We sell tools to motor, transformer and coil winding shops. Their workers still scrape the varnish off magnet wire by hand before soldering, so we want a hand-held, mains-powered stripper for enamelled wire.

1. It bares round copper wire of 0.3 to 2.0 mm all round, over 10 to 45 mm from the end.
2. One tool does every size with nothing to swap. The worker can set it gentler for thin wire.
3. It runs on 220 V, 50 Hz from an earthed AS/NZS 3112 socket (10 A), with at least 1.5 m of cord. The cord holds against a 60 N pull.
4. It is for one hand: no more than 250 mm long without the cord, 60 mm across where the hand holds it (start control included), and 0.65 kg without cord and plug.
5. It runs only while the worker holds the start control, at 5 N or less. Lying on a flat bench must not start it. The control survives a 50 N push.
6. The worker can see the wire being stripped, and the dust does not pack up there.
7. Fingers are kept off sharp and powered parts.
8. A stray wire end poked straight into any opening must not touch a live part.
9. It takes a 20 N pull on the wire and a 100 N sideways knock on its front end.
10. Worn cutting parts can be changed without opening the mains side.
11. We plan 5,000 a year. Factory cost should stay under 40 dollars, tooling spread over three years.
12. Our works has moulding presses, lathes, machining centres, sheet-metal presses and an assembly line. Suppliers nearby do castings, extrusions, grinding, heat treatment, rubber, springs, circuit boards, motors and standard parts.

## Design

## How hard may an edge press?

The wires differ nearly sevenfold in diameter, and the thin end sets the limit. Soft copper yields in shear near 58 MPa, so a 0.3 mm wire twists at about 2/3 × π × 0.15³ × 58 = 0.4 N mm. A 2 mm wire stands about 120 N mm.

Three edges at 7 N each, with a drag factor of 0.4, put 3 × 7 × 0.4 × 0.15 = 1.3 N mm on the thin wire. That twists it. On 2 mm wire the same force gives 8.4 N mm, which is harmless. The pressure must therefore be adjustable, from a few tenths of a newton up to several newtons.

## Closing on any wire

| Option | Over 0.3 to 2.0 mm | Result |
|---|---|---|
| Fixed dies | 18 dies in steps of 0.1 mm | loses: parts to swap |
| Edges closed by springs | 7 N on every size | loses: twists thin wire |
| Spinning levers closed by centrifugal force | force rises with speed squared | chosen |

With the third option, the speed knob is also the pressure knob. Three blades at 120 degrees centre the wire, and drawing it out scrapes a helix.

## A tail heavier than its nose

Each arm is 4 × 5 mm flat bar on a 2 mm pin. The tail keeps the full 5 mm depth and the nose is milled to 3 mm. Summed as mass × radius × distance from the pin, the tail leads the nose and tip by about 0.125 kg mm² with the head open.

- At 10,000 rpm (1,047 rad/s) the closing moment is 0.125 × 1,047² / 1,000 = 137 N mm.
- The return spring takes 8 N mm of it. At 18.5 mm from the pin, (137 − 8) / 18.5 = 7 N per edge. Shut on thin wire, the tails fly wider and each edge reaches about 11 N.
- Spring and tails balance near 2,400 rpm, where closing starts. Just above that, the edges press with a few tenths of a newton.

These are estimates, to be tested.

The three tails bear in one 45 degree cone ring, so the blades close together. The ring travels 1.12 mm while the edges go from a 2.5 mm circle to 0.2 mm. That is about 2 mm of circle per millimetre of ring, too sensitive for machining alone. A shim of 0.3 to 0.8 mm, chosen for each head, sets the shut circle to 0.15 to 0.25 mm.

The edges are tungsten carbide. A whole arm in carbide would take about 730 mm³, a brazed tip about 40 mm³, so the cost aim decides for tips. The rake of −35 degrees scrapes the enamel without digging into the copper.

The wire runs on into the carrier's 3.2 mm bore. The shaft's end stops it 49.5 mm behind the rear end of the edges.

## A 60 mm hand round the motor

The 2 mm wire needs 8.4 N mm, or 8.8 W at 10,000 rpm. A bought 25 W series motor reaches that speed without gears, so the head screws straight onto its shaft. A pistol layout with the motor in its handle would add a gear stage that the speed does not call for.

Shell and clearance add 9.4 mm to the motor's diameter, and the button's rim another 2.7 mm. A 50 mm motor would make 62 mm, over the limit. The 42 mm frame makes 54.1 mm.

The housing is one tube, closed by a rear cap. Two half shells would put a seam under the palm and leave the motor's alignment to two mouldings. In the tube, a bulkhead carries the motor, and the control board sits behind it.

## Seeing the wire, guarding the fingers

A clear cone covers the carrier and the arms' tails. A closed nose would guard best, but dust would pack round the tips and cloud the view. With half of the nose open over 10 mm, a fingertip could reach the arms. Their corners sweep a radius of √(7.5² + 2²) = 7.8 mm and the guard's surface there lies at 10.6 mm or more, so only 2.8 mm part them.

That half therefore has four slits along the wire, each about 10 mm long and under 3 mm wide. Behind slots of up to 4 mm, ISO 13857 asks for 2 mm to keep a fingertip off, and the arms lie deeper. The price is less room for the dust, so a trial must show that it still gets out.

The guide's 2.3 mm throat ends 1 mm ahead of the tips. The shut tips form a funnel about 2.6 mm wide, so it catches any wire that comes straight through the throat. One guide serves all sizes.

## Mains, air and a held button

A triac control in the live lead sets the speed. The 2.5 N microswitch carries the motor current. Its button lies 0.2 mm below a dished rim, so a flat bench cannot press it.

The motor's fan draws air through six slots at the front and out through three in the cap. Walls round the switch and a trough behind the outlets are meant to block a straight wire. The cord clamp squeezes the sheath from 6.5 to 5.4 mm, and the motor frame is earthed.

## Pieces and processes

Moulds pay at 5,000 a year. They ask for draft, even walls and few slides.

| Piece | Material | Process and what it asks |
|---|---|---|
| Housing, rear cap, button | ABS V0 | injection moulding; grip ribs along the pull |
| Knob | ABS | injection moulding |
| Collar | PA6 V0 | injection moulding; split jaws for the thread |
| Guard | PC | injection moulding, polished; unscrewing core, one slide for all four slits |
| Wire guide | PA6 | injection moulding; unscrewing core |
| Cord clamp | PA6-GF30 V0 | injection moulding; two halves |
| Cord sleeve | EPDM | rubber moulding; undercuts that strip off |
| Carrier | C45 | turned, slots milled; slots open at both ends |
| Blade arms (3) | C45 | sawn from flat bar, milled; drawn sides stay |
| Blade tips (3) | tungsten carbide | wire-cut, ground; plain outline; no listed shop wire-cuts, so a source must be found |
| Cone ring | 11SMnPb30 | turned; cone and bore in one chucking |
| Return spring | spring steel | coiled |
| Control board | FR4 | etched, soldered, varnished |

Bought: motor, microswitch, potentiometer, cord set, pins, shims, circlip, earth lug, panel nut, screws, washers, lead wire, sleeving, tape and terminals.

## Order of assembly

1. Braze and grind the tips. Pin the arms into the carrier, slide on the ring, gauge the shim, then fit spring, shim and circlip.
2. Stake the switch to the collar and screw the collar to the motor.
3. Put the button in the housing, slide the motor unit in behind it, screw it to the bulkhead and plug the switch's lead onto the motor.
4. Fit potentiometer, knob, sleeve, cord and clamp to the cap.
5. With the cap beside the housing, connect earth first, then neutral and the board's wires. Lay in the board and screw the cap on.
6. Hold the spindle with a 3 mm pin through the housing and screw on the head, then guard and guide.

## Check against the brief

| Need | Verdict |
|---|---|
| Wire 0.3 to 2.0 mm | sizes met: edges 2.5 mm open, at most 0.25 mm shut; clean stripping to be tested |
| Bare end 10 to 45 mm | met: up to 49.5 mm |
| One tool, adjustable | nothing to swap: met, one knob; gentler: 0.3 mm wire stands 0.4 / (3 × 0.4 × 0.15) = 2.2 N per edge, so a steady low speed is to be tested |
| Supply and plug | met: 25 W / 220 V = 0.11 A, on an earthed 10 A plug |
| Cord 1.5 m | met: about 1.7 m |
| Cord pull 60 N | to be tested |
| Length 250 mm | met: 224 mm to the end of the cord sleeve |
| 60 mm across the grip | met: 54.1 mm over the button's rim |
| 0.65 kg | about 0.5 kg estimated, 270 g of it motor; to be weighed |
| Held to run, safe on a flat bench | met: momentary switch, button 0.2 mm below its rim |
| Button 5 N | switch 2.5 N; friction to be tested |
| Button push 50 N | to be tested: it ends on the switch's case |
| View, no packed dust | view met when new, through the clear wall or the slits; dust to be tested, as it must leave through the slits |
| Fingers off sharp and powered parts | met with guard and wire guide on: the nose's slits are under 3 mm wide, and the arms lie 2.8 mm deep, where 2 mm is enough; both unscrew by hand and with either off the motor still runs, so each needs an interlock or a fastening that takes a tool |
| Stray wire | to be tested with a probe |
| Wire pull 20 N | all on one tip: 13 MPa in the braze, and 9 MPa in the pin together with the arm's own 50 N at full speed; motor bearing to be tested |
| Knock 100 N | to be tested: sideways, it twists the nose, which the slits weaken on one side |
| Cutter change | met: plug out, guard off, pin in, head unscrewed |
| Cost 40 dollars | not costed; small tips, a stock motor and one guide serve it; parts, labour and moulds over 15,000 tools must be summed |

Other weak spots stay open:

- On the thickest wire 7 N is modest, so heavy enamel may need a second pass; a trial must show whether the tails need more mass.
- Nothing senses the wire, so full speed can twist or cut thin wire; the knob needs a scale of wire sizes, which isn't in the model yet.
- There is no depth stop; the worker judges short lengths, and the buyer has yet to say whether that will do.
- Choosing a shim for each head costs assembly time, which the costing must count.
- The dust gap round the hub is no seal against liquid; ask the buyer whether solvents are used nearby.

design.py (build123d, millimetres) builds the pieces and their assembly, and ends with product, the parts list, where each made piece names the folder of its shop programs. Its other words: bodies: what moves as one, the first standing still; joins: how the copies of a body hold; joints: a tree, each at 0 in the pose drawn; after: joints that move first; holds_by: the pair that keeps a setting, or hand, or load; flexible: thin and springy; stops: copies that meet at the end of a range; followers: pushed along until they touch; springs: their two ends; cables: drawn only; order: each copy with the way it comes from, and how far; show: about six seconds of the product at work; stands: false if it is held, hung or bolted down; set: formed after fitting; along: threaded on before the wire is fixed; in_place: wound, tied or threaded where it sits; yearly: how many are made in a year; spec: the ratings, loads, sizes and flows of such a product; harnesses: wires and cables with their ends, holds and runs, cut to length; tolerances: datums, sizes and fits that matter, by piece. Part 1 of 2:

FILE: design.py
"""Hand-held rotary stripper for enamelled wire, 0.3 to 2 mm: 220 V, 25 W, up to 10,000 rpm.

Tool frame: Z runs rearward from the housing's mouth, X points to the button, Y up.
"""
from math import cos, hypot, radians, sin, tan

from build123d import *


DRAFT, CORE_DRAFT = 0.6, 1
WALL, ROOT = 2.2, 0.6

# Housing
BAND_R, BAND_END, BAND_CHAMFER = 25.7, 22.5, 2
GRIP_R, SEAM = 25.4, 97
RIBS, RIB_H, RIB_DRAFT = 120, 0.3, 0.7
PAD_W, PAD_H = 31, 1
BORE_R = 23.15
REAR_BORE_R, LIP_R, LIP_H = 21.5, 22.95, 3
POST_CIRCLE, POST_D, POST_PILOT, DOWEL_D, DOWEL_L = 15, 6.4, 2.3, 4.6, 2.6
LEAD_WINDOW, EARTH_WINDOW = (7, 13), (12, 8.5)
INLETS, INLET_W, INLET_L, INLET_PITCH = 6, 1.6, 11, 3.6
LOCK_D, LOCK_Z, LOCK_ANGLE = 3.2, 11, 235  # for a 3 mm pin that holds the spindle

# Motor, 42 mm frame
MOTOR_R, MOTOR_FLAT, MOTOR_FACE, MOTOR_L = 21, 18, 18, 67
NOSE_R, NOSE_L, BOSS_R, BOSS_L = 7, 4, 8, 4
SHAFT_D, SHOULDER_L, REGISTER_L, REGISTER_PLAY, SPIGOT_D, SPIGOT_L = 8, 5, 6.5, 0.02, 6, 7.5
MOTOR_SCREWS, EARTH_AT, LEAD_X = [(-9, 9), (9, -9)], (-13, -1), 15.5
LEAD_Y, LUG_T, LUG_X, LUG_H, WASHER_T = 3, 0.8, -5.5, 6, 0.5
TAB_W, TAB_T, TAB_H = 2.8, 0.8, 8  # IEC 61210 tabs for push-on receptacles
BULKHEAD = MOTOR_FACE + MOTOR_L

# Rear cap
CAP_R, CAP_L, CAP_EDGE = 24.3, 29, 1.5
CAP_FLOOR = CAP_L - WALL
SEAM_GAP = 0.3  # the rim stands clear, so that the cap's screws always clamp the board
WELL_D, WELL_BORE, WELL_FLOOR = 9.2, 6.2, 3
OUTLET_R, OUTLET_W, OUTLET_ARC, OUTLET_PITCH, TROUGH_DEPTH, TROUGH_WALL = 18, 2.8, 32, 38, 4, 1.3
CORD_D, CORD_X = 6.5, 15.5
CLAMP_Z, CLAMP_PITCH, CLAMP_SEAT, SADDLE_W = 20, 12.4, 23.2, 4
CLAMP_GAP, CLAMP_RIB, CLAMP_RIB_PITCH, CLAMP_W, CLAMP_T, CLAMP_PILOT = 5.4, 1.2, 3.4, 5.2, 2.2, 1.75
SADDLE_X = CORD_X + CORD_D / 2
SLEEVE_D, SLEEVE_L, SLEEVE_LEAN, SLEEVE_LIP, SLEEVE_NECK, SLEEVE_FLANGE = 12.5, 30, 15, 14, 9.5, (11.8, 2)
KNOB_D, KNOB_L, KNOB_GAP, KNOB_WALL = 14, 18, 3, 1.3
KNOB_ROOF = KNOB_L - 1.6
POT_D, POT_L, POT_BUSH, POT_BUSH_L, POT_PEG = 17, 8.5, 10, 5, (0, 7.4)
POT_TAGS, POT_TAG_PITCH, POT_TAG_Z, POT_TAG_T = 12.5, 5, -3, 0.6
POT_SHAFT, POT_TEETH, POT_KNURL, POT_GRIP, POT_SQUEEZE, POT_TURN = 6, 18, 9, 5, 0.2, 300
BOARD_D, BOARD_FLATS, BOARD_T, BOARD_HOLE, MAINS_HOLE = 42.8, 38, 1.6, DOWEL_D + 0.2, 1.6
BOARD_BACK = SEAM + 6
WIRE_PADS = {"live": (-16, -5.5), "switch": (-12, 11), "pot": (13.5, -13.3)}
NOTCHES = [(-LEAD_X, LEAD_Y, 6.4), (-EARTH_AT[0] - LUG_X, EARTH_AT[1], 3)]  # x, y, width: over the neutral's receptacle and the earth lug

# Collar
COLLAR_R, COLLAR_FACE, COLLAR_END = 23, -9, 2.5
GUARD_THREAD, GUARD_PITCH, THREAD_L = 32, 1.5, 8.5  # M32 x 1.5
CUP_R, CUP_FLOOR, COLLAR_WALL = 14, -3.5, 2
SCREW_CIRCLE, SCREW_ANGLE, SCREW_SEAT, RECESS_D = 18.7, 36, -1, 5.3

# Start button and microswitch
BUTTON_Z, BUTTON_L, BUTTON_W, BUTTON_TOP, BUTTON_FLANGE, BUTTON_STEM, BUTTON_FIT = 11, 8, 6.5, 28.2, 21, (5, 1.2), 0.2
RIM_BASE, RIM_TOP, RIM_DISH, RIM_SINK, RIM_LAND, RIM_DRAFT = 24.5, BUTTON_TOP + 0.2, 2, 0.8, 1, 15
PLUNGER_TOP, PLUNGER_TRAVEL, BUTTON_PLAY = 19.5, 0.8, 0.4  # the play takes up the mouldings' tolerances, so that the switch opens
BUTTON_STROKE = BUTTON_PLAY + PLUNGER_TRAVEL
SWITCH_H, SWITCH_L, SWITCH_T, SWITCH_Y, SWITCH_TAGS = 6.5, 12.8, 5.8, -1.5, 10.2
SWITCH_TOP = PLUNGER_TOP - PLUNGER_TRAVEL
SWITCH_BASE, SWITCH_SEAT = SWITCH_TOP - SWITCH_H, BUTTON_Z - SWITCH_T / 2
SWITCH_RIB, POCKET_W, PEG_D, PEG_HEAD = 1.4, 23, 1.9, (3.2, 1)
SWITCH_PEGS = [(SWITCH_TOP - 5, SWITCH_Y + side * 3.25) for side in (-1, 1)]

# Guard and wire guide
GUARD_R, GUARD_BASE, GUARD_CONE, GUARD_L, GUARD_WALL = 18.2, 10, 31, 50, 1.8
GUARD_NECK_R, GUARD_TIP_R, GUARD_TURN = 11.3, 10.6, 12
SLITS, SLIT_W, SLIT_L, SLIT_PITCH = 4, 2.5, 9.8, 4.3  # too narrow for a fingertip to reach the arms
GUARD_RIB_ARC, GUARD_RIB_H = 18, 0.6
GUIDE_THREAD, GUIDE_PITCH, GUIDE_GRIP, NOSE_BORE_R = 20, 1, 4.5, 8  # M20 x 1
GUIDE_R, GUIDE_L, GUIDE_EDGE, GUIDE_BACK_EDGE = 13.5, 8, 1.4, 0.6
DISH_R, DISH_DEPTH, GUIDE_BOSS_R, FUNNEL_D, FUNNEL_END = 8.5, 2, 4.7, 5, -2.5
THROAT_D = 2.3

# Carrier, measured from its front face; its bore takes the wire 50 mm past the edges
CARRIER_FACE, HEAD_TURN = -40, 34
FLANGE_R, FLANGE_L, FLANGE_EDGE, GROOVE_R, GROOVE_END = 8.7, 5, 0.3, 7, 7
WAIST_R, WAIST_END, BARREL_R, BARREL_END = 8, 12.5, 9, 21
PIVOT_R, PIVOT_AT, SPOT_D, SPOT_AT = 6.5, 2.5, 3.175, 4.2
PIN_D, PIN_L, PIN_HOLE, PIN_PLAY = 2, 8, 1.98, 0.03
WIRE_BORE, MOUTH_D, NECK_R, NECK_END = 3.2, 6, 4, 25.8
HUB_D, HUB_EDGE, CARRIER_L, PLAY = 11, 0.3, 48.5, 0.05  # PLAY: of arms and cone ring
REGISTER_DEPTH, REGISTER_DRILL, TAP_DEPTH, CORE_D, CORE_DEPTH = REGISTER_L + 0.5, SHAFT_D - 0.5, 15.5, 5, 17  # 8 H7 and M6
CLIP_AT, CLIP_GROOVE, CLIP_W, CLIP_T = 34.6, 10.5, 1.1, 1  # DIN 471 for a shaft of 11

# Blade arms, measured from the pivot: levers of flat bar, whose heavier tails fly out and close the tips
ARM_W, ARM_H, ARM_UNDER, NOSE_H, EYE_H, STEP_R = 4, 5, -2, 3, 4, 0.762
ARM_FRONT, EYE_FROM, EYE_TO = -21.5, -4, 2.5
ARM_END, TAIL_R = 23, 2
ARM_TOP = ARM_UNDER + ARM_H
SWING = 3.4  # the edges close from a circle of OPEN_D to one of 0.2
SLOT_W, SLOT_REAR, SLOT_FALL = ARM_W + PLAY, PIVOT_R + ARM_UNDER, 0.3  # the floor falls away under the closing nose

# Carbide tips: shut, their flanks are 0.15 apart and their fronts form a funnel of 2.6, which gathers any wire that passes the guide's throat
OPEN_D, TIP_L, TIP_T, SEAT_DEPTH = 2.5, 4, 2.5, 1
RAKE, CLEARANCE, FUNNEL_L, FUNNEL_ANGLE = -35, 8, 2, 35  # the negative rake scrapes the enamel without digging into the copper
TIP_H, TIP_BACK = PIVOT_R + ARM_UNDER + SEAT_DEPTH - OPEN_D / 2, ARM_W / 2

# Cone ring and spring: the tips close near 2,400 rpm, and each edge presses with 7 to 11 N at 10,000
RING_R, RING_AT, RING_WEB, RING_SLEEVE = 12.5, 23, 1.5, 13
SPRING_WIRE, SPRING_D, SPRING_COILS, SPRING_FREE = 0.8, 15, 2.5, 9
SHIM_D, SHIM_T = 17, 0.5
SHIM_PACK, SHIM_STEP, SHUT_PINS = (0.3, 0.8), 0.05, (0.15, 0.25)  # the shim sets the closing stop of each head
PIVOT_ZONE, STOP_BAND = 0.05, 0.05  # pivots alike, and the stop within the shims' range
SPRING_AT, SHIM_AT = NECK_END + RING_WEB, CLIP_AT + CLIP_W - CLIP_T - SHIM_T
SPRING_L = SHIM_AT - SPRING_AT

PLUG_AT, PLUG_HEADING, PLUG_ROLL, PLUG_R, PLUG_L = (-67.5, 128.5), -13, 10, 21, 49
BLADE_W, BLADE_T, POLE_CIRCLE, POLE_L, POLE_SLEEVE, EARTH_CIRCLE, EARTH_L = 6.35, 1.6, 7.9, 17, 8.7, 10.3, 20  # AS/NZS 3112
TIE_AT, TIE_HEADING, TIE_WIRE, TIE_BITE, PASS_CIRCLE, PLUG_LEAD = (56.5, 106.5, 23), -25, 1.8, 0.2, 8, 79
TIE_ENDS = [(-8.4, -8.4, 0), (-8, -10, -4), (-7, -11, -8), (-5, -12, -13), (-4, -14, -18), (-7, -18, -17), (-7, -20, -13), (-5, -18, -9), (-4, -16, -12)]
HANK = [  # the cord passes the tie seven times: the length and way to each pass, then its place round the tie, its heading and its rise
    (197, [(176, 42, 28), (179, 69, 33), (160, 91, 38), (112, 98, 42)], 1, -14, -8),
    (220, [(15, 115, 40), (-2, 127, 50), (-17, 142, 54), (-18, 160, 42), (-5, 167, 25), (13, 158, 18)], 4, -48, 0),
    (264, [(92, 68, 10), (108, 45, 15), (133, 37, 23), (155, 51, 23), (159, 77, 23), (140, 95, 22)], 5, -28, -1),
    (264, [(29, 155, 13), (16, 178, 12), (-4, 194, 15), (-28, 188, 18), (-32, 163, 21), (-13, 145, 21)], 3, -48, 2),
    (226, [(82, 66, 22), (99, 50, 28), (121, 44, 30), (140, 56, 30), (141, 78, 26), (125, 96, 24)], 6, -24, -1),
    (258, [(23, 148, 23), (13, 171, 19), (-6, 187, 20), (-28, 179, 27), (-29, 156, 33), (-9, 142, 32)], 2, -52, 0),
    (220, [(79, 64, 28), (94, 49, 35), (114, 43, 38), (131, 56, 39), (132, 78, 36), (119, 96, 31)], 0, -16, 2),
]

# Wires inside, in the tool's frame: free length and way. Their slack lets board and cap be wired in the open, and lies in loops beside the screws' posts
LEAD_AT, TAPE_IN, SHEATH_PAST = (MOTOR_FLAT + 0.9, 5), 8, 5
TAPES = {"front tape": MOTOR_FACE + TAPE_IN, "rear tape": BULKHEAD - TAPE_IN}
CORE_BEND = (CORD_X, 0, BOARD_BACK + 3)
POCKET_BEND = 19, [(14.5, 6.5, 15.5), (19.5, 6.5, 16)]  # over the switch and round the motor's edge, beside the button
SWITCH_LOOP = 55, [(19, 5, 88), (14, 14, 91), (8, 12, 91), (12, 8, 93), (16, 12, 94), (13, 13, 96)]
MOTOR_LOOP = 35, [(19, -5, 88), (17, -11, 91), (16, -12, 95), (15.5, -8, 96)]
POT_LOOP = 45, [(-11.5, -2.5, 115), (-14, -13, 115), (-4, -11, 113), (-5, -3, 110), (-15, -3, 109), (-13.5, -11, 108)]
LIVE_LOOP = 50, [CORE_BEND, (0, -6, 106), (1, -10, 117), (13, -10, 115), (16, -5.5, 108)]
NEUTRAL_LOOP = 50, [CORE_BEND, (0, 6, 106), (1, 10, 117), (13, 10, 115), (15.5, 3, 109)]
EARTH_LOOP = 95, [CORE_BEND, (0, 0, 106), (-15, 3, 108), (-15, 16, 110), (-6, 13, 119), (-11, 2, 119), (-18.5, -1, 107)]  # the last to come taut

UP = (Align.CENTER, Align.CENTER, Align.MIN)
DOWN = (Align.CENTER, Align.CENTER, Align.MAX)


def lean(length, angle=DRAFT):
    return length * tan(radians(angle))


def polar(r, angle):
    return r * cos(radians(angle)), r * sin(radians(angle))


def turned(points, rounds=None):
    """A solid of revolution about Z from (radius, z) corners; rounds: {corner's index: radius}."""
    with BuildPart(mode=Mode.PRIVATE) as body:
        with BuildSketch(Plane.XZ) as section:
            Polygon(*points, align=None)
            for corner, radius in (rounds or {}).items():
                fillet(section.vertices().sort_by_distance(points[corner])[0], radius)
        revolve(axis=Axis.Z)
    return body.part


def peg(d, start, end, angle=DRAFT, edge=0):
    """A drafted round along Z, d across at start, narrowing toward end, where its edge may be rounded."""
    return turned([(0, start), (d / 2, start), (d / 2 - lean(abs(end - start), angle), end), (0, end)], edge and {2: edge})


def pad(profile, length):
    """The low ridge on the button's side: a strip of the turned profile."""
    with BuildPart(mode=Mode.PRIVATE) as strip:
        with BuildSketch(Plane.YZ):
            Trapezoid(PAD_W, length, 90 - DRAFT, align=(Align.CENTER, Align.MIN))
        extrude(amount=2 * BAND_R)
        add(turned(profile), rotation=(0, 0, 180), mode=Mode.INTERSECT)
    return strip.part


def housing_bore():
    return peg(2 * BORE_R, 0, BULKHEAD, CORE_DRAFT, ROOT)


def grip_section(r):
    """Round ribs that run into round grooves."""
    pitch, flank = 360 / RIBS, r - RIB_H / 2
    half = pitch / 4
    with BuildSketch(mode=Mode.PRIVATE) as section:
        with BuildLine():
            for a in (k * pitch for k in range(RIBS)):
                ThreePointArc(polar(flank, a - half), polar(r, a), polar(flank, a + half))
                ThreePointArc(polar(flank, a + half), polar(r - RIB_H, a + pitch / 2), polar(flank, a + pitch - half))
        make_face()
    return section.face()


def button_place(x):
    return Plane.YZ.offset(x).shift_origin((x, 0, BUTTON_Z))


def button_outline(wider=0):
    return SlotOverall(BUTTON_L + 2 * wider, BUTTON_W + 2 * wider, rotation=90)


def air_inlets(reach=12):
    """Slots in the underside of the front band, clear of the thumb"""
    with BuildPart(mode=Mode.PRIVATE) as inlets:
        with BuildSketch(Plane.XZ.offset(MOTOR_FLAT)):
            with Locations((0, BUTTON_Z)), GridLocations(INLET_PITCH, 0, INLETS, 1):
                SlotOverall(INLET_L, INLET_W, rotation=90)
        extrude(amount=reach, taper=-DRAFT)
    return inlets.part


def lock_hole():
    """The way of a pin into the spindle's cross hole, for changing the head"""
    with BuildPart(mode=Mode.PRIVATE) as hole:
        with Locations(Plane((0, 0, LOCK_Z), z_dir=polar(1, LOCK_ANGLE))):
            Cylinder(LOCK_D / 2, 2 * BAND_R, align=UP)
    return hole.part


def housing_blank():
    """As moulded."""
    back, post_top = BULKHEAD + WALL, BOARD_BACK - BOARD_T
    band_end_r, lip_top = BAND_R - lean(BAND_END - BAND_CHAMFER), SEAM + LIP_H
    with BuildPart() as housing:
        add(turned([(0, 0), (BAND_R - BAND_CHAMFER, 0), (BAND_R, BAND_CHAMFER), (band_end_r, BAND_END), (0, BAND_END)]))
        add(pad([(0, 0), (BAND_R + PAD_H - BAND_CHAMFER, 0), (BAND_R + PAD_H, BAND_CHAMFER),
                 (BAND_R + PAD_H - lean(BAND_END, CORE_DRAFT), BAND_END - PAD_H), (band_end_r - 0.1, BAND_END), (0, BAND_END)], BAND_END))
        loft([Pos(Z=z) * grip_section(GRIP_R - lean(z - BAND_END, RIB_DRAFT)) for z in (BAND_END, SEAM)], ruled=True)
        add(peg(2 * LIP_R, SEAM, lip_top))
        # a dished rim guides the button and stands above it, so that the bench can't press it
        with BuildSketch(button_place(RIM_BASE)):
            button_outline(RIM_DISH + RIM_LAND + lean(RIM_TOP - RIM_BASE, RIM_DRAFT))
        extrude(amount=RIM_TOP - RIM_BASE, taper=RIM_DRAFT)
        with BuildSketch(button_place(MOTOR_FLAT)):
            button_outline(BUTTON_FIT / 2)
        extrude(amount=BAND_R, mode=Mode.SUBTRACT)
        rim = housing.faces().sort_by(Axis.X)[-1]
        chamfer(rim.inner_wires()[0].edges(), RIM_DISH, RIM_SINK, reference=rim)
        add(housing_bore(), mode=Mode.SUBTRACT)
        add(peg(2 * (REAR_BORE_R + lean(lip_top - back, CORE_DRAFT)), lip_top, back, CORE_DRAFT, ROOT), mode=Mode.SUBTRACT)
        # posts for the cap's screws; their dowels locate board and cap
        with Locations((0, POST_CIRCLE), (0, -POST_CIRCLE)):
            add(peg(POST_D + 2 * lean(post_top - back), back, post_top))
            add(peg(DOWEL_D, post_top, post_top + DOWEL_L, edge=0.4))
            add(peg(POST_PILOT + 0.1, post_top + DOWEL_L, back + 3), mode=Mode.SUBTRACT)
        # the bulkhead takes the motor's rear boss and screws, and passes the leads and the cooling air
        with BuildSketch(Plane.XY.offset(BULKHEAD)):
            Circle(BOSS_R + 0.1)
            with Locations(*MOTOR_SCREWS):
                Circle(3.4 / 2)
            with Locations((LEAD_X + 1.5, 0)):
                RectangleRounded(*LEAD_WINDOW, 2)
            with Locations((EARTH_AT[0] - 2, EARTH_AT[1])):
                RectangleRounded(*EARTH_WINDOW, 3)
        extrude(amount=WALL, mode=Mode.SUBTRACT)
        add(air_inlets(), mode=Mode.SUBTRACT)
    return housing.part


def make_housing():
    with BuildPart() as housing:
        add(housing_blank())
        add(lock_hole(), mode=Mode.SUBTRACT)
    return housing.part


def sector(inner_r, outer_r, arc):
    """A piece of a ring, about -X."""
    with BuildSketch(mode=Mode.PRIVATE) as ring:
        Circle(outer_r)
        Circle(inner_r, mode=Mode.SUBTRACT)
        Polygon((0, 0), *[polar(4 * outer_r, 180 + k * arc / 2) for k in (-1, 0, 1)], align=None, mode=Mode.INTERSECT)
    return ring.face()


def cap_room():
    inner_r, socket_r = CAP_R - WALL, LIP_R + 0.12
    return turned([(0, 0), (socket_r, 0), (socket_r - lean(LIP_H), LIP_H + 0.3), (inner_r, LIP_H + 0.3),
                   (inner_r - lean(CAP_FLOOR - LIP_H), CAP_FLOOR), (0, CAP_FLOOR)], {4: ROOT})


def air_outlets():
    """Three slots that end in a trough, which is open only toward the cap's wall, outside the board's copper"""
    with BuildPart(mode=Mode.PRIVATE) as outlets:
        with BuildSketch(Plane.XY.offset(CAP_L)):
            with PolarLocations(0, 3, -OUTLET_PITCH, 3 * OUTLET_PITCH):
                add(sector(OUTLET_R, OUTLET_R + OUTLET_W, OUTLET_ARC))
        extrude(amount=-WALL - TROUGH_DEPTH, taper=3)
    return outlets.part


def clamp_holes(reach=4):
    """Sunk holes through the ridge for the cord clamp's screws"""
    with BuildPart(mode=Mode.PRIVATE) as holes:
        with Locations(Plane.YZ.offset(CLAMP_SEAT)), Locations((0, CLAMP_Z)), GridLocations(CLAMP_PITCH, 0, 2, 1):
            add(peg(4.6, 0, reach, -DRAFT))
            add(peg(2.5, 0, SADDLE_X - CLAMP_SEAT))
    return holes.part


def make_rear_cap():
    """z = 0 is the seam."""
    end_r, well_z = CAP_R - lean(CAP_L), BOARD_BACK - SEAM
    with BuildPart() as cap:
        add(turned([(0, SEAM_GAP), (CAP_R, SEAM_GAP), (end_r, CAP_L), (0, CAP_L)], {2: CAP_EDGE}))
        add(pad([(0, SEAM_GAP), (CAP_R + PAD_H, SEAM_GAP), (end_r + PAD_H, CAP_L), (0, CAP_L)], CAP_L))
        add(cap_room(), mode=Mode.SUBTRACT)
        # screw wells, which take the posts' dowels and press the board on the posts
        with Locations((0, POST_CIRCLE), (0, -POST_CIRCLE)):
            add(peg(WELL_D + 2 * lean(CAP_FLOOR), CAP_FLOOR, well_z))
            add(peg(WELL_BORE + 2 * lean(CAP_FLOOR), CAP_L, well_z + WELL_FLOOR), mode=Mode.SUBTRACT)
            add(peg(BOARD_HOLE, well_z, well_z + DOWEL_L - BOARD_T + 0.2), mode=Mode.SUBTRACT)
            Cylinder(3.2 / 2, CAP_L, align=UP, mode=Mode.SUBTRACT)
        # the cord runs straight in along this saddle
        with BuildSketch(Plane.XY.offset(CAP_FLOOR)):
            with Locations((SADDLE_X, 0)):
                Rectangle(CLAMP_SEAT - SADDLE_X, SADDLE_W, align=(Align.MIN, Align.CENTER))
        extrude(amount=CLAMP_Z - CLAMP_W - CAP_FLOOR, taper=DRAFT)
        add(clamp_holes(), mode=Mode.SUBTRACT)
        # trough under the air outlets
        with BuildSketch(Plane.XY.offset(CAP_FLOOR)):
            add(sector(OUTLET_R - TROUGH_WALL, OUTLET_R + OUTLET_W - 0.4, 3 * OUTLET_PITCH + 3))
        extrude(amount=-TROUGH_DEPTH - TROUGH_WALL, taper=DRAFT)
        add(air_outlets(), mode=Mode.SUBTRACT)
        # holes for the sleeve and the potentiometer's bush and peg
        with BuildSketch(Plane.XY.offset(CAP_FLOOR)):
            Circle(POT_BUSH / 2 + 0.1)
            with Locations(POT_PEG):
                Circle(1.1)
            with Locations((CORD_X, 0)):
                Circle(SLEEVE_NECK / 2)
        extrude(amount=WALL, mode=Mode.SUBTRACT)
    return cap.part


def switch_pocket(bottom):
    """Walls from the collar's tube to the housing's bore, which shut the live switch off from air inlets and dust"""
    top, half, reach = MOTOR_FACE - 0.2, POCKET_W / 2, 2 * COLLAR_R
    with BuildPart(mode=Mode.PRIVATE) as walls:
        for inset, taper, mode in ((0, DRAFT, Mode.ADD), (SWITCH_RIB + 0.3, -DRAFT, Mode.SUBTRACT)):
            with BuildSketch(Plane.XY.offset(bottom)):
                Polygon((0, 0), (NOSE_R, -half), (reach, -half), (reach, half), (NOSE_R, half), align=None)
                if inset:
                    offset(amount=-inset, kind=Kind.INTERSECTION)
            extrude(amount=top - bottom, taper=taper, mode=mode)
        add(peg(2 * COLLAR_R - 0.8, bottom, top), mode=Mode.INTERSECT)
    return walls.part


def collar_blank():
    """As moulded, with the switch's pegs still plain."""
    inside, spigot_r, spigot_end = COLLAR_FACE + COLLAR_WALL, GUARD_THREAD / 2, COLLAR_FACE - THREAD_L
    floor_back, tube_end, skirt = CUP_FLOOR + COLLAR_WALL, MOTOR_FACE - 1, COLLAR_END - COLLAR_FACE
    tube_r = NOSE_R + 0.08
    with BuildPart() as collar:
        add(turned([(0, spigot_end), (spigot_r - 0.6, spigot_end), (spigot_r, spigot_end + 0.6), (spigot_r, COLLAR_FACE),
                    (COLLAR_R - lean(skirt), COLLAR_FACE), (COLLAR_R, COLLAR_END), (COLLAR_R - COLLAR_WALL + lean(skirt), COLLAR_END),
                    (COLLAR_R - COLLAR_WALL, inside), (spigot_r, inside), (spigot_r - lean(floor_back - inside), floor_back), (0, floor_back)],
                   {4: 0.8, 7: ROOT, 8: ROOT}))
        # a tube centres the collar on the motor's nose
        add(peg(2 * (tube_r + 1.5), floor_back, tube_end))
        # two ribs brace the switch's posts and carry the thumb's force from its base to the tube
        for reach, top in ((SWITCH_PEGS[0][0], SWITCH_SEAT), (SWITCH_BASE, SWITCH_SEAT + SWITCH_T)):
            with BuildSketch(Plane.XY.offset(floor_back)):
                with Locations((0, SWITCH_Y)), GridLocations(0, SWITCH_TAGS / 2, 1, 2):
                    Rectangle(reach, SWITCH_RIB, align=(Align.MIN, Align.CENTER))
            extrude(amount=top - floor_back, taper=DRAFT)
        add(switch_pocket(inside))
        add(peg(2 * tube_r + 2 * lean(NOSE_L), MOTOR_FACE, floor_back), mode=Mode.SUBTRACT)
        # three pillars stand on the motor's face
        with PolarLocations(SCREW_CIRCLE, 3, SCREW_ANGLE):
            add(peg(RECESS_D + 3, inside, SCREW_SEAT + COLLAR_WALL))
            add(peg(6.4, inside, MOTOR_FACE))
            add(peg(3.2, MOTOR_FACE, COLLAR_FACE), mode=Mode.SUBTRACT)
        # pegs for the microswitch
        with Locations(*SWITCH_PEGS):
            add(peg(3.2, inside, SWITCH_SEAT))
            add(peg(PEG_D, SWITCH_SEAT, SWITCH_SEAT + SWITCH_T + PEG_HEAD[1] * (PEG_HEAD[0] / PEG_D) ** 2, 0))
        # room for the cone ring and its spring, and a narrow dust gap round the hub
        add(peg(2 * CUP_R, spigot_end, CUP_FLOOR, edge=ROOT), mode=Mode.SUBTRACT)
        add(peg(HUB_D + 1, CUP_FLOOR, floor_back, 0), mode=Mode.SUBTRACT)
    return collar.part


def collar_drilled():
    with BuildPart(mode=Mode.PRIVATE) as collar:
        add(collar_blank())
        with PolarLocations(SCREW_CIRCLE, 3, SCREW_ANGLE):
            add(peg(RECESS_D, COLLAR_FACE, SCREW_SEAT, 0), mode=Mode.SUBTRACT)
        add(lock_hole(), mode=Mode.SUBTRACT)
    return collar.part


def make_collar():
    """The pegs are heat-staked over the switch"""
    with BuildPart() as collar:
        add(collar_drilled())
        with Locations(*[(*xy, SWITCH_SEAT + SWITCH_T) for xy in SWITCH_PEGS]):
            Cylinder(PEG_D, SWITCH_T, align=UP, mode=Mode.SUBTRACT)
            Cylinder(PEG_HEAD[0] / 2, PEG_HEAD[1], align=UP)
    return collar.part


def guard_room():
    thread_r, end = GUARD_THREAD / 2, -GUARD_L - GUIDE_GRIP
    return turned([(0, 0), (thread_r + 0.5, 0), (thread_r, -0.5), (thread_r, -GUARD_BASE), (GUARD_NECK_R - GUARD_WALL, -GUARD_CONE),
                   (GUARD_TIP_R - GUARD_WALL, -GUARD_L), (NOSE_BORE_R, -GUARD_L - 0.6), (NOSE_BORE_R - lean(GUIDE_GRIP), end), (0, end)])


def guard_slits(reach=12):
    """Slits along half of the nose let the dust out and keep fingertips off the arms; one slide forms them all."""
    with BuildPart(mode=Mode.PRIVATE) as slits:
        with BuildSketch(Plane.ZY):
            with Locations((SLIT_L / 2 - GUARD_L - 0.3, 0)), GridLocations(0, SLIT_PITCH, 1, SLITS):
                SlotOverall(SLIT_L, SLIT_W)
        extrude(amount=reach, taper=-CORE_DRAFT)
    return slits.part


def make_guard():
    """z = 0 is the rim that seats on the collar."""
    end, shoulder_r = -GUARD_L - GUIDE_GRIP, GUARD_R - lean(GUARD_BASE)
    with BuildPart() as guard:
        add(turned([(0, 0), (GUARD_R, 0), (shoulder_r, -GUARD_BASE), (GUARD_NECK_R, -GUARD_CONE), (GUARD_TIP_R, -GUARD_L),
                    (GUIDE_THREAD / 2, -GUARD_L), (GUIDE_THREAD / 2, end + 0.4), (GUIDE_THREAD / 2 - 0.4, end), (0, end)]))
        # four finger ribs on the cone
        with BuildPart(mode=Mode.PRIVATE) as rib:
            with BuildSketch(Plane.XZ):
                Polygon((shoulder_r - 0.8, -GUARD_BASE), (shoulder_r - 0.2, -GUARD_BASE - 2.3),
                        (GUARD_NECK_R + GUARD_RIB_H + 0.3, 1 - GUARD_CONE), (GUARD_NECK_R - 0.5, -GUARD_CONE), align=None)
            revolve(axis=Axis.Z, revolution_arc=GUARD_RIB_ARC)
        with PolarLocations(0, 4, -GUARD_RIB_ARC / 2):
            add(rib.part)
        add(guard_room(), mode=Mode.SUBTRACT)
        add(guard_slits(), mode=Mode.SUBTRACT)
    return guard.part


def make_wire_guide():
    """z = 0 is the rear face."""
    boss_top, dish = 0.6 - GUIDE_L, DISH_DEPTH - GUIDE_L
    with BuildPart() as guide:
        add(turned([(GUIDE_THREAD / 2, 0), (GUIDE_R, 0), (GUIDE_R - lean(GUIDE_L), -GUIDE_L), (DISH_R, -GUIDE_L), (DISH_R - 0.2, dish),
                    (GUIDE_BOSS_R + 0.1, dish), (GUIDE_BOSS_R, boss_top), (FUNNEL_D / 2, boss_top), (THROAT_D / 2, FUNNEL_END), (THROAT_D / 2, -1),
                    (2.7, -1), (3, -GUIDE_GRIP), (GUIDE_THREAD / 2, -GUIDE_GRIP)],
                   {1: GUIDE_BACK_EDGE, 2: GUIDE_EDGE, 4: 0.4, 5: 0.4, 6: 0.4, 11: ROOT}))
    return guide.part


def make_button():
    """In the housing's frame."""
    roof = BUTTON_TOP - 1.6
    with BuildPart() as button:
        with BuildSketch(button_place(BUTTON_FLANGE)):
            button_outline(1)
        extrude(amount=3)
        add(housing_bore(), mode=Mode.INTERSECT)
        with BuildSketch(button_place(BUTTON_FLANGE)):
            button_outline()
        extrude(amount=BUTTON_TOP - BUTTON_FLANGE, taper=DRAFT)
        fillet(button.faces().sort_by(Axis.X)[-1].edges(), 0.8)
        with BuildSketch(button_place(BUTTON_FLANGE)):
            button_outline(-1.2)
        extrude(amount=roof - BUTTON_FLANGE, taper=DRAFT, mode=Mode.SUBTRACT)
        with BuildSketch(button_place(roof)):
            Rectangle(*BUTTON_STEM)
        extrude(amount=PLUNGER_TOP + BUTTON_PLAY - roof, taper=DRAFT)
    return button.part


def knurl(d):
    """Section of the potentiometer's straight-knurled shaft."""
    return Polygon(*[polar(d / 2 - 0.25 * (k % 2), 180 * k / POT_TEETH) for k in range(2 * POT_TEETH)], align=None)


def make_knob():
    with BuildPart() as knob:
        add(peg(KNOB_D, 0, KNOB_L, edge=0.8))
        add(peg(KNOB_D - 2 * KNOB_WALL, 0, KNOB_ROOF, edge=0.4), mode=Mode.SUBTRACT)
        # the toothed hub squeezes the split shaft
        add(peg(POT_SHAFT + 2.3, KNOB_ROOF, KNOB_ROOF - POT_GRIP))
        with BuildSketch(Plane.XY.offset(KNOB_ROOF)):
            knurl(POT_SHAFT - POT_SQUEEZE)
        extrude(amount=-POT_GRIP, mode=Mode.SUBTRACT)
    return knob.part


def make_cord_sleeve():
    """z = 0 is the cap's outer face; it leans away from the knob. Neck and inner flange, keyed on the saddle"""
    bore, neck, (flange_d, flange_t) = CORD_D / 2, SLEEVE_NECK / 2, SLEEVE_FLANGE
    with BuildPart() as sleeve:
        with Locations(Rot(Y=SLEEVE_LEAN)):
            add(turned([(bore, -WALL), (SLEEVE_D / 2, -WALL), (SLEEVE_D / 2, SLEEVE_L - 2), (SLEEVE_LIP / 2, SLEEVE_L - 1.6), (SLEEVE_LIP / 2, SLEEVE_L),
                        (bore + 1, SLEEVE_L), (bore, SLEEVE_L - 3)], {4: 0.6}))
        split(bisect_by=Plane.XY)
        add(turned([(bore, -WALL - flange_t), (neck, -WALL - flange_t), (flange_d / 2, -WALL - 0.6), (flange_d / 2, -WALL), (neck, -WALL), (neck, 0), (bore + 0.2, 0)]))
        with Locations((0, 0, -WALL)):
            Box(flange_d, SADDLE_W + 0.2, flange_t, align=(Align.MIN, Align.CENTER, Align.MAX), mode=Mode.SUBTRACT)
    return sleeve.part


CLAMP = Pos(CORD_X - CORD_D / 2 - CLAMP_T, 0, CLAMP_Z) * Plane.YZ.location


def make_cord_clamp():
    """A bridge whose two notched ribs squeeze the cord on the saddle."""
    notch_r, top = (CLAMP_PITCH - CLAMP_W) / 2 - 0.1, CLAMP_T + 2 * CORD_D
    with BuildPart() as clamp:
        with BuildSketch(Plane.XY.offset(CLAMP_T)), GridLocations(0, CLAMP_RIB_PITCH, 1, 2):
            Rectangle(CLAMP_PITCH, CLAMP_RIB)
        extrude(amount=CORD_D / 2, taper=2)
        with Locations((0, 0, CLAMP_T + CORD_D - CLAMP_GAP + notch_r)):
            Cylinder(notch_r, CLAMP_W, rotation=(90, 0, 0), mode=Mode.SUBTRACT)
        with BuildSketch():
            SlotCenterToCenter(CLAMP_PITCH, CLAMP_W + 0.4)
        extrude(amount=CLAMP_T, taper=DRAFT)
        with GridLocations(CLAMP_PITCH, 0, 2, 1):
            add(peg(CLAMP_W, CLAMP_T, top))
            add(peg(CLAMP_PILOT, CLAMP_T + 0.1, top, 0), mode=Mode.SUBTRACT)
        add(CLAMP.inverse() * cap_room(), mode=Mode.INTERSECT)
    return clamp.part


def make_control_board():
    """Triac speed control"""
    with BuildPart() as board:
        with BuildSketch():
            Circle(BOARD_D / 2)
            Rectangle(BOARD_FLATS, BOARD_D, mode=Mode.INTERSECT)
            with Locations((0, POST_CIRCLE), (0, -POST_CIRCLE)):
                Circle(BOARD_HOLE / 2, mode=Mode.SUBTRACT)
            with Locations(WIRE_PADS["live"]):
                Circle(MAINS_HOLE / 2, mode=Mode.SUBTRACT)
            for x, y, width in NOTCHES:
                SlotCenterPoint((2 * x, y), (x, y), width, mode=Mode.SUBTRACT)
        extrude(amount=BOARD_T)
    return board.part


def slot_floor(z):
    return SLOT_REAR - SLOT_FALL * (1 - z / BARREL_END)


def make_carrier():
    """The hub's bore centres it on the spindle, the hub's end squares it, and the thread only draws it tight."""
    hub_r, core_end, register_end = (HUB_D - PLAY) / 2, CARRIER_L - CORE_DEPTH, CARRIER_L - REGISTER_DEPTH
    with BuildPart() as carrier:
        add(turned([(MOUTH_D / 2, 0), (FLANGE_R - FLANGE_EDGE, 0), (FLANGE_R, FLANGE_EDGE), (FLANGE_R, FLANGE_L), (GROOVE_R, FLANGE_L), (GROOVE_R, GROOVE_END),
                    (WAIST_R, GROOVE_END), (WAIST_R, WAIST_END), (BARREL_R, WAIST_END), (BARREL_R, BARREL_END), (NECK_R, BARREL_END),
                    (NECK_R, NECK_END), (hub_r, NECK_END), (hub_r, CLIP_AT), (CLIP_GROOVE / 2, CLIP_AT),
                    (CLIP_GROOVE / 2, CLIP_AT + CLIP_W), (hub_r, CLIP_AT + CLIP_W), (hub_r, CARRIER_L - HUB_EDGE), (hub_r - HUB_EDGE, CARRIER_L),
                    (SHAFT_D / 2 + HUB_EDGE, CARRIER_L), (SHAFT_D / 2, CARRIER_L - HUB_EDGE), (SHAFT_D / 2, register_end), (REGISTER_DRILL / 2, register_end),
                    (SPIGOT_D / 2, register_end - lean((REGISTER_DRILL - SPIGOT_D) / 2, 31)),
                    (SPIGOT_D / 2, CARRIER_L - TAP_DEPTH), (CORE_D / 2, CARRIER_L - TAP_DEPTH), (CORE_D / 2, core_end),
                    (WIRE_BORE / 2, core_end - lean((CORE_D - WIRE_BORE) / 2, 31)), (WIRE_BORE / 2, (MOUTH_D - WIRE_BORE) / 2)]))
        # a slot for each arm, and across it a spot-faced hole for the pivot pin
        with BuildPart(mode=Mode.PRIVATE) as slot:
            with BuildSketch(Plane.XZ):
                Polygon((slot_floor(0), 0), (RING_R, 0), (RING_R, BARREL_END), (SLOT_REAR, BARREL_END), align=None)
            extrude(amount=SLOT_W / 2, both=True)
            with Locations(Plane((PIVOT_R, -SPOT_AT, PIVOT_AT), z_dir=(0, 1, 0))):
                Cylinder(PIN_HOLE / 2, 2 * FLANGE_R, align=UP)
                Cylinder(SPOT_D / 2, FLANGE_R, align=DOWN)
        with PolarLocations(0, 3):
            add(slot.part, mode=Mode.SUBTRACT)
    return carrier.part


def make_blade_arm():
    """About its pivot, X outward. The nose is thinned to keep it light; the rounded tail bears in the cone ring."""
    nose, eye, seat = ARM_UNDER + NOSE_H, ARM_UNDER + EYE_H, ARM_UNDER + SEAT_DEPTH
    with BuildPart() as arm:
        with BuildSketch(Plane.XZ) as outline:
            Polygon((ARM_UNDER, ARM_END), (ARM_UNDER, ARM_FRONT + TIP_L), (seat, ARM_FRONT + TIP_L), (seat, ARM_FRONT), (nose, ARM_FRONT), (nose, EYE_FROM),
                    (eye, EYE_FROM), (eye, EYE_TO), (ARM_TOP, EYE_TO), (ARM_TOP, ARM_END), align=None)
            for corner, radius in (((nose, EYE_FROM), STEP_R), ((eye, EYE_TO), STEP_R), ((ARM_TOP, ARM_END), TAIL_R)):
                fillet(outline.vertices().sort_by_distance(corner)[0], radius)
            Circle((PIN_D + PIN_PLAY) / 2, mode=Mode.SUBTRACT)
        extrude(amount=ARM_W / 2, both=True)
    return arm.part


# The funnel's facet faces the middle of the tip's wedge.
WEDGE_MIDDLE = polar(1, (90 - CLEARANCE + RAKE) / 2)
FUNNEL = Plane((0, TIP_L - FUNNEL_L, 0), z_dir=(WEDGE_MIDDLE[0], -lean(1, FUNNEL_ANGLE), WEDGE_MIDDLE[1]))


def make_blade_tip():
    """The cutting edge runs forward along Y to the funnel; X points to the seat, Z against the way it turns."""
    lead = TIP_T - TIP_BACK
    with BuildPart() as tip:
        with BuildSketch(Plane.XZ):
            Polygon((0, 0), (lean(lead, 90 + RAKE), -lead), (TIP_H, -lead), (TIP_H, TIP_BACK), (lean(TIP_BACK, CLEARANCE), TIP_BACK), align=None)
        extrude(amount=-TIP_L)
        split(bisect_by=FUNNEL)
    return tip.part


def tail_reach(swing):
    """Radius plus height of the spot where a tail meets the ring's cone of 45 degrees, from the carrier's face."""
    centre = Vector(ARM_TOP - TAIL_R, 0, ARM_END - TAIL_R).rotate(Axis.Y, swing)
    out, back = polar(TAIL_R, 45)
    return hypot(PIVOT_R + centre.X + out, ARM_W / 2) + PIVOT_AT + centre.Z + back


RING_TRAVEL = round(tail_reach(SWING) - tail_reach(0), 2)
RING_L, CONE_DEPTH, CONE_R = SHIM_AT - RING_TRAVEL - RING_AT, NECK_END - RING_AT, round(tail_reach(0) - RING_AT, 2)


def make_cone_ring():
    """Its spring presses the cone on all three tails, so that they move alike."""
    bore, rim = HUB_D / 2, CONE_DEPTH + RING_WEB
    with BuildPart() as ring:
        add(turned([(CONE_R, 0), (RING_R, 0), (RING_R, rim), (RING_SLEEVE / 2, rim), (RING_SLEEVE / 2, RING_L), (bore, RING_L),
                    (bore, CONE_DEPTH), (CONE_R - CONE_DEPTH, CONE_DEPTH)]))
    return ring.part


def make_return_spring():
    """A compression spring, shorter than SPRING_FREE."""
    with BuildPart() as spring:
        Cylinder(SPRING_D / 2, SPRING_L, align=UP)
        Hole(SPRING_D / 2 - SPRING_WIRE)
    return spring.part


# Bought parts

def make_motor():
    """z = 0 is the front face"""
    with BuildPart() as motor:
        Cylinder(MOTOR_R, MOTOR_L, align=UP)
        split(bisect_by=Plane.YZ.offset(MOTOR_FLAT), keep=Keep.BOTTOM)
        Cylinder(NOSE_R, NOSE_L, align=DOWN)
        with Locations(*COLLAR_SCREWS):
            Cylinder(2.5 / 2, 10, align=UP, mode=Mode.SUBTRACT)
        with Locations((0, 0, MOTOR_L)):
            Cylinder(BOSS_R, BOSS_L, align=UP)
            with Locations(*MOTOR_SCREWS, EARTH_AT):
                Cylinder(3 / 2, 8, align=DOWN, mode=Mode.SUBTRACT)
            with Locations((LEAD_X, -LEAD_Y), (LEAD_X, LEAD_Y)):
                Box(TAB_T, TAB_W, TAB_H, align=UP)
        Hole(SHAFT_D / 2 + 0.03)
    return motor.part


def make_motor_shaft():
    """z = 0 is the ground shoulder that the carrier tightens against as it runs."""
    seat = CARRIER_FACE + CARRIER_L
    with BuildPart() as shaft:
        Cylinder(SHAFT_D / 2, BULKHEAD + BOSS_L - 1 - seat, align=UP)
        Cylinder(HUB_D / 2, SHOULDER_L, align=UP)
        Cylinder((SHAFT_D - REGISTER_PLAY) / 2, REGISTER_L, align=DOWN)
        Cylinder(SPIGOT_D / 2, REGISTER_L + SPIGOT_L, align=DOWN)
        with Locations((0, 0, LOCK_Z - seat)):
            Cylinder(LOCK_D / 2, 2 * HUB_D, rotation=(0, 90, 0), mode=Mode.SUBTRACT)
    return shaft.part


def make_switch():
    with BuildPart() as switch:
        with Locations((SWITCH_TOP, SWITCH_Y)):
            Box(SWITCH_H, SWITCH_L, SWITCH_T, align=(Align.MAX, Align.CENTER, Align.MIN))
        with Locations((SWITCH_BASE, SWITCH_Y, SWITCH_T / 2)), GridLocations(0, SWITCH_TAGS, 1, 2):
            Box(3, 0.5, 2, align=(Align.MAX, Align.CENTER, Align.CENTER))
        with Locations((SWITCH_TOP, 0, SWITCH_T / 2)):
            Box(2 + PLUNGER_TRAVEL, 1.3, 3, align=(Align.MAX, Align.CENTER, Align.CENTER), mode=Mode.SUBTRACT)
        with Locations(*SWITCH_PEGS):
            Hole(1)
    return switch.part


def make_switch_plunger():
    with BuildPart() as plunger:
        Box(2 + PLUNGER_TRAVEL, 1.2, 2.9, align=(Align.MAX, Align.CENTER, Align.CENTER))
    return plunger.part


def make_potentiometer():
    """z = 0 is the mounting face."""
    with BuildPart() as pot:
        Cylinder(POT_D / 2, POT_L, align=DOWN)
        Cylinder(POT_BUSH / 2, POT_BUSH_L, align=UP)
        with Locations(POT_PEG):
            Cylinder(1, 1.8, align=UP)
        with Locations((0, 0, POT_TAG_Z)), GridLocations(0, POT_TAG_PITCH, 1, 3):
            Box(POT_TAGS, 2, POT_TAG_T, align=(Align.MAX, Align.CENTER, Align.CENTER))
        add(peg(POT_SHAFT + 0.06, -2, POT_BUSH_L, 0), mode=Mode.SUBTRACT)
    return pot.part


def make_pot_shaft():
    end = WALL + KNOB_GAP + KNOB_ROOF
    with BuildPart() as shaft:
        add(peg(POT_SHAFT, -2, end - POT_KNURL, 0))
        with BuildSketch(Plane.XY.offset(end)):
            knurl(POT_SHAFT)
            Rectangle(2 * POT_SHAFT, 0.8, mode=Mode.SUBTRACT)
        extrude(amount=-POT_KNURL)
    return shaft.part


def make_pot_nut():
    with BuildPart() as nut:
        with BuildSketch():
            RegularPolygon(14 / 2, 6, major_radius=False, rotation=30)
            Circle(POT_BUSH / 2, mode=Mode.SUBTRACT)
        extrude(amount=2)
    return nut.part


def make_earth_lug():
    with BuildPart() as lug:
        with BuildSketch():
            Circle(3)
            Rectangle(7, 3, align=(Align.MAX, Align.CENTER))
            Circle(1.6, mode=Mode.SUBTRACT)
        extrude(amount=LUG_T)
        with Locations((LUG_X, 0)):
            Cylinder(1.4, LUG_H, align=UP)
    return lug.part


def make_spring_washer():
    """DIN 137, pressed flat."""
    with BuildPart() as washer:
        Cylinder(7 / 2, WASHER_T, align=UP)
        Hole(3.2 / 2)
    return washer.part


def make_shim():
    """A pack, chosen so that the shut edges pass the thinner of SHUT_PINS and hold the thicker; its thickest ring lies on the circlip. Drawn as one ring"""
    with BuildPart() as shim:
        Cylinder(SHIM_D / 2, SHIM_T, align=UP)
        Hole(HUB_D / 2)
    return shim.part


def make_circlip():
    with BuildPart() as clip:
        with BuildSketch():
            with Locations((-0.4, 0)):
                Circle(6.65)
            with Locations((6.6, -1.9), (6.6, 1.9)):
                Circle(1.5)
                Circle(0.7, mode=Mode.SUBTRACT)
            Circle(CLIP_GROOVE / 2, mode=Mode.SUBTRACT)
            Rectangle(9, 1, align=(Align.MIN, Align.CENTER), mode=Mode.SUBTRACT)
        extrude(amount=CLIP_T)
    return clip.part


def make_pivot_pin():
    with BuildPart() as pin:
        Cylinder(PIN_D / 2, PIN_L, align=UP)
        chamfer(pin.edges().filter_by(GeomType.CIRCLE), 0.2)
    return pin.part

def make_screw(d, length, head_d=0, head_h=0, key=0, point=0.3):
    """With a hexagon socket of size key, or else a cross recess."""
    with BuildPart() as screw:
        add(turned([(0, 0), (d / 2, 0), (d / 2, point - length), (d / 2 - min(point, 0.4 * d), -length), (0, -length)]))
        if head_d:
            add(turned([(0, 0), (head_d / 2, 0), (head_d / 2, head_h), (0, head_h)], {2: 0.2 if key else 0.45 * head_h}))
        with BuildSketch(Plane.XY.offset(head_h)):
            if key:
                RegularPolygon(key / 2, 6, major_radius=False)
            else:
                with PolarLocations(0, 2, 0, 180):
                    Rectangle(d, d / 4)
        extrude(amount=-d / 2, mode=Mode.SUBTRACT)
    return screw.part


def make_plug():
    """Moulded on the cord; z = 0 is its face."""
    with BuildPart() as plug:
        with BuildSketch(Plane.XZ):
            with BuildLine():
                flange = Polyline((0, 0), (PLUG_R - 1.5, 0), (PLUG_R - 0.5, 1), (PLUG_R - 0.5, 8), (PLUG_R, 8), (PLUG_R, 11), (PLUG_R - 1, 12), (PLUG_R - 3, 12))
                ring = Polyline((8.5, 26), (10.5, 26), (11, 27.5), (10.5, 29), (7.5, 29), (5.2, PLUG_L), (0, PLUG_L), (0, 0))
                RadiusArc(flange @ 1, ring @ 0, 15)
            make_face()
        revolve(axis=Axis.Z)
        for k in range(4):
            with Locations((0, 0, 33 + 4 * k)), PolarLocations(4.2, 2, 90 * k):
                Box(5, 16, 2, align=(Align.MIN, Align.CENTER, Align.CENTER), mode=Mode.SUBTRACT)
        with PolarLocations(POLE_CIRCLE, 2, 120, 240):
            Box(BLADE_T, BLADE_W, POLE_SLEEVE, align=DOWN)
    return plug.part


def make_plug_blade(length):
    with BuildPart() as blade:
        Box(BLADE_T, BLADE_W, length, align=DOWN)
        chamfer(blade.faces().sort_by(Axis.Z)[0].edges().filter_by(Axis.X), 1)
    return blade.part


def make_twist_tie():
    with BuildPart() as tie:
        with BuildLine():
            curl = Spline(*TIE_ENDS)
        with BuildSketch(Plane(curl @ 0, z_dir=curl % 0)):
            Circle(TIE_WIRE / 2 - 0.1)
        sweep()
        Torus(PASS_CIRCLE + (CORD_D + TIE_WIRE) / 2 - TIE_BITE, TIE_WIRE / 2)
    return tie.part


# Places
COLLAR_SCREWS = [polar(SCREW_CIRCLE, SCREW_ANGLE + 120 * k) for k in range(3)]
TOOL = Plane((0, 0, BAND_R), x_dir=(0, 1, 0), z_dir=(1, 0, 0)).location
CAP = TOOL * Pos(Z=SEAM)
GUARD = TOOL * Pos(Z=COLLAR_FACE) * Rot(Z=GUARD_TURN)
HEAD = TOOL * Pos(Z=CARRIER_FACE) * Rot(Z=HEAD_TURN)
PIVOTS = [HEAD * Rot(Z=120 * k) * Pos(PIVOT_R, 0, PIVOT_AT) for k in range(3)]
TIP = Pos(OPEN_D / 2 - PIVOT_R, 0, ARM_FRONT + TIP_L) * Rot(X=-90)
BOARD = TOOL * Pos(Z=BOARD_BACK) * Rot(Y=180)
FLIP = Rot(X=180)
SLEEVE = CAP * Pos(CORD_X, 0, CAP_L)
PLUG = Pos(*PLUG_AT, PLUG_R) * Rot(Z=PLUG_HEADING) * Plane.YZ.location * Rot(Z=PLUG_ROLL)
TIE = Pos(*TIE_AT) * Rot(Z=TIE_HEADING) * Plane.YZ.location

if __name__ == "__main__":
    arm, tip, pin, collar_screw = make_blade_arm(), make_blade_tip(), make_pivot_pin(), make_screw(2.5, 25, 4.5, 2.5, key=2)
    motor_screw, earth_screw = make_screw(3, 8, 5.6, 2.4), make_screw(3, 6, 5.6, 2.4)
    cap_screw, clamp_screw = make_screw(2.9, 13, 5.5, 2.4, point=2.3), make_screw(2.2, 9.5, 4.2, 1.8, point=1.8)
    washer, pole = make_spring_washer(), make_plug_blade(POLE_L - POLE_SLEEVE)
    assembly = Compound(children=[
        TOOL * make_housing(),  # Housing-1
        CAP * make_rear_cap(),  # Rear cap-1
        TOOL * make_collar(),  # Collar-1
        GUARD * make_guard(),  # Guard-1
        GUARD * Pos(Z=-GUARD_L) * make_wire_guide(),  # Wire guide-1
        TOOL * make_button(),  # Button-1
        CAP * Pos(Z=CAP_L + KNOB_GAP) * make_knob(),  # Knob-1
        SLEEVE * make_cord_sleeve(),  # Cord sleeve-1
        CAP * CLAMP * make_cord_clamp(),  # Cord clamp-1
        BOARD * make_control_board(),  # Control board-1
        HEAD * make_carrier(),  # Carrier-1
        *[at * arm for at in PIVOTS],  # Blade arm
        *[at * TIP * tip for at in PIVOTS],  # Blade tip
        *[at * Pos(Y=PIN_L / 2) * Rot(X=90) * pin for at in PIVOTS],  # Pivot pin
        HEAD * Pos(Z=RING_AT) * make_cone_ring(),  # Cone ring-1
        HEAD * Pos(Z=SPRING_AT) * make_return_spring(),  # Return spring-1
        HEAD * Pos(Z=SHIM_AT) * make_shim(),  # Shim-1
        HEAD * Pos(Z=SHIM_AT + SHIM_T) * make_circlip(),  # Circlip-1
        TOOL * Pos(Z=MOTOR_FACE) * make_motor(),  # Motor-1
        HEAD * Pos(Z=CARRIER_L) * Rot(Z=LOCK_ANGLE - HEAD_TURN) * make_motor_shaft(),  # Motor shaft-1
        TOOL * Pos(Z=SWITCH_SEAT) * make_switch(),  # Switch-1
        TOOL * Pos(PLUNGER_TOP, 0, BUTTON_Z) * make_switch_plunger(),  # Switch plunger-1
        CAP * Pos(Z=CAP_FLOOR) * make_potentiometer(),  # Potentiometer-1
        CAP * Pos(Z=CAP_FLOOR) * make_pot_shaft(),  # Potentiometer shaft-1
        CAP * Pos(Z=CAP_L) * make_pot_nut(),  # Potentiometer nut-1
        TOOL * Pos(*EARTH_AT, BULKHEAD) * make_earth_lug(),  # Earth lug-1
        TOOL * Pos(*EARTH_AT, BULKHEAD + LUG_T) * washer,  # Earth washer-1
        TOOL * Pos(*EARTH_AT, BULKHEAD + LUG_T + WASHER_T) * earth_screw,  # Earth screw-1
        *[TOOL * Pos(*xy, SCREW_SEAT) * FLIP * collar_screw for xy in COLLAR_SCREWS],  # Collar screw
        *[TOOL * Pos(*xy, BULKHEAD + WALL) * washer for xy in MOTOR_SCREWS],  # Motor washer
        *[TOOL * Pos(*xy, BULKHEAD + WALL + WASHER_T) * motor_screw for xy in MOTOR_SCREWS],  # Motor screw
        *[TOOL * Pos(0, side * POST_CIRCLE, BOARD_BACK + WELL_FLOOR) * cap_screw for side in (1, -1)],  # Cap screw
        *[CAP * Pos(CLAMP_SEAT, side * CLAMP_PITCH / 2, CLAMP_Z) * Rot(Y=90) * clamp_screw for side in (1, -1)],  # Clamp screw
        PLUG * make_plug(),  # Plug-1
        *[PLUG * Rot(Z=angle) * Pos(POLE_CIRCLE, 0, -POLE_SLEEVE) * pole for angle in (120, 240)],  # Plug blade
        PLUG * Pos(X=EARTH_CIRCLE) * Rot(Z=90) * make_plug_blade(EARTH_L),  # Earth blade-1
        TIE * make_twist_tie(),  # Twist tie-1
    ])


def point(place, *xyz):
    return list((place * Pos(*xyz)).position)


def way(place, *xyz):
    return list((place * Pos(*xyz)).position - place.position)


def run(start, route, end, place=TOOL):
    length, points = route
    return [start, length, *[point(place, *p) for p in points], end]


def switch_lead(name, side, end, loop, wire):
    """From a tag of the switch, along the motor's flat and through the bulkhead. A glass-fibre sleeve covers it over the motor's edge and frame;
    glass-cloth tape holds it beside the button's stem as the drive slides in."""
    length, bend = POCKET_BEND
    return {"name": name, "after": "Switch-1",
            "ends": {"switch": {"on": "Switch-1", "by": "solder", "at": point(TOOL, SWITCH_BASE - 2, SWITCH_Y + side * SWITCH_TAGS / 2, BUTTON_Z + 1),
                                "out": way(TOOL, 1, 0, 2)}, **end},
            "holds": {tape: {"by": "tape", "on": "Motor-1", "at": point(TOOL, LEAD_AT[0], side * LEAD_AT[1], z), "along": REARWARD, "after": "Collar screw-3"}
                      for tape, z in TAPES.items()},
            "runs": [{"via": [*run("switch", (length, [(x, side * y, z) for x, y, z in bend]), "front tape"), MOTOR_L - 2 * TAPE_IN, "rear tape"], "cover": "white sleeve"},
                     run("rear tape", loop, *end)],
            "wires": [wire]}


def each(*names, count=3):
    return [f"{name}-{k + 1}" for name in names for k in range(count)]


def thread(male, d, pitch, start, end, xy=(0, 0)):
    return {"male": male, "d": d, "pitch": pitch, "from": [*xy, start], "to": [*xy, end]}


RED, REARWARD, FORWARD = "#f0453a plastic", [1, 0, 0], [-1, 0, 0]
MOTOR = "series motor 220 V 25 W 10000 rpm, 42 mm frame, with ball bearings, brushes, fan, suppression capacitor and a thermal cut-out in the winding"
SWITCH = "microswitch 250 V 3 A, momentary, 2.5 N"
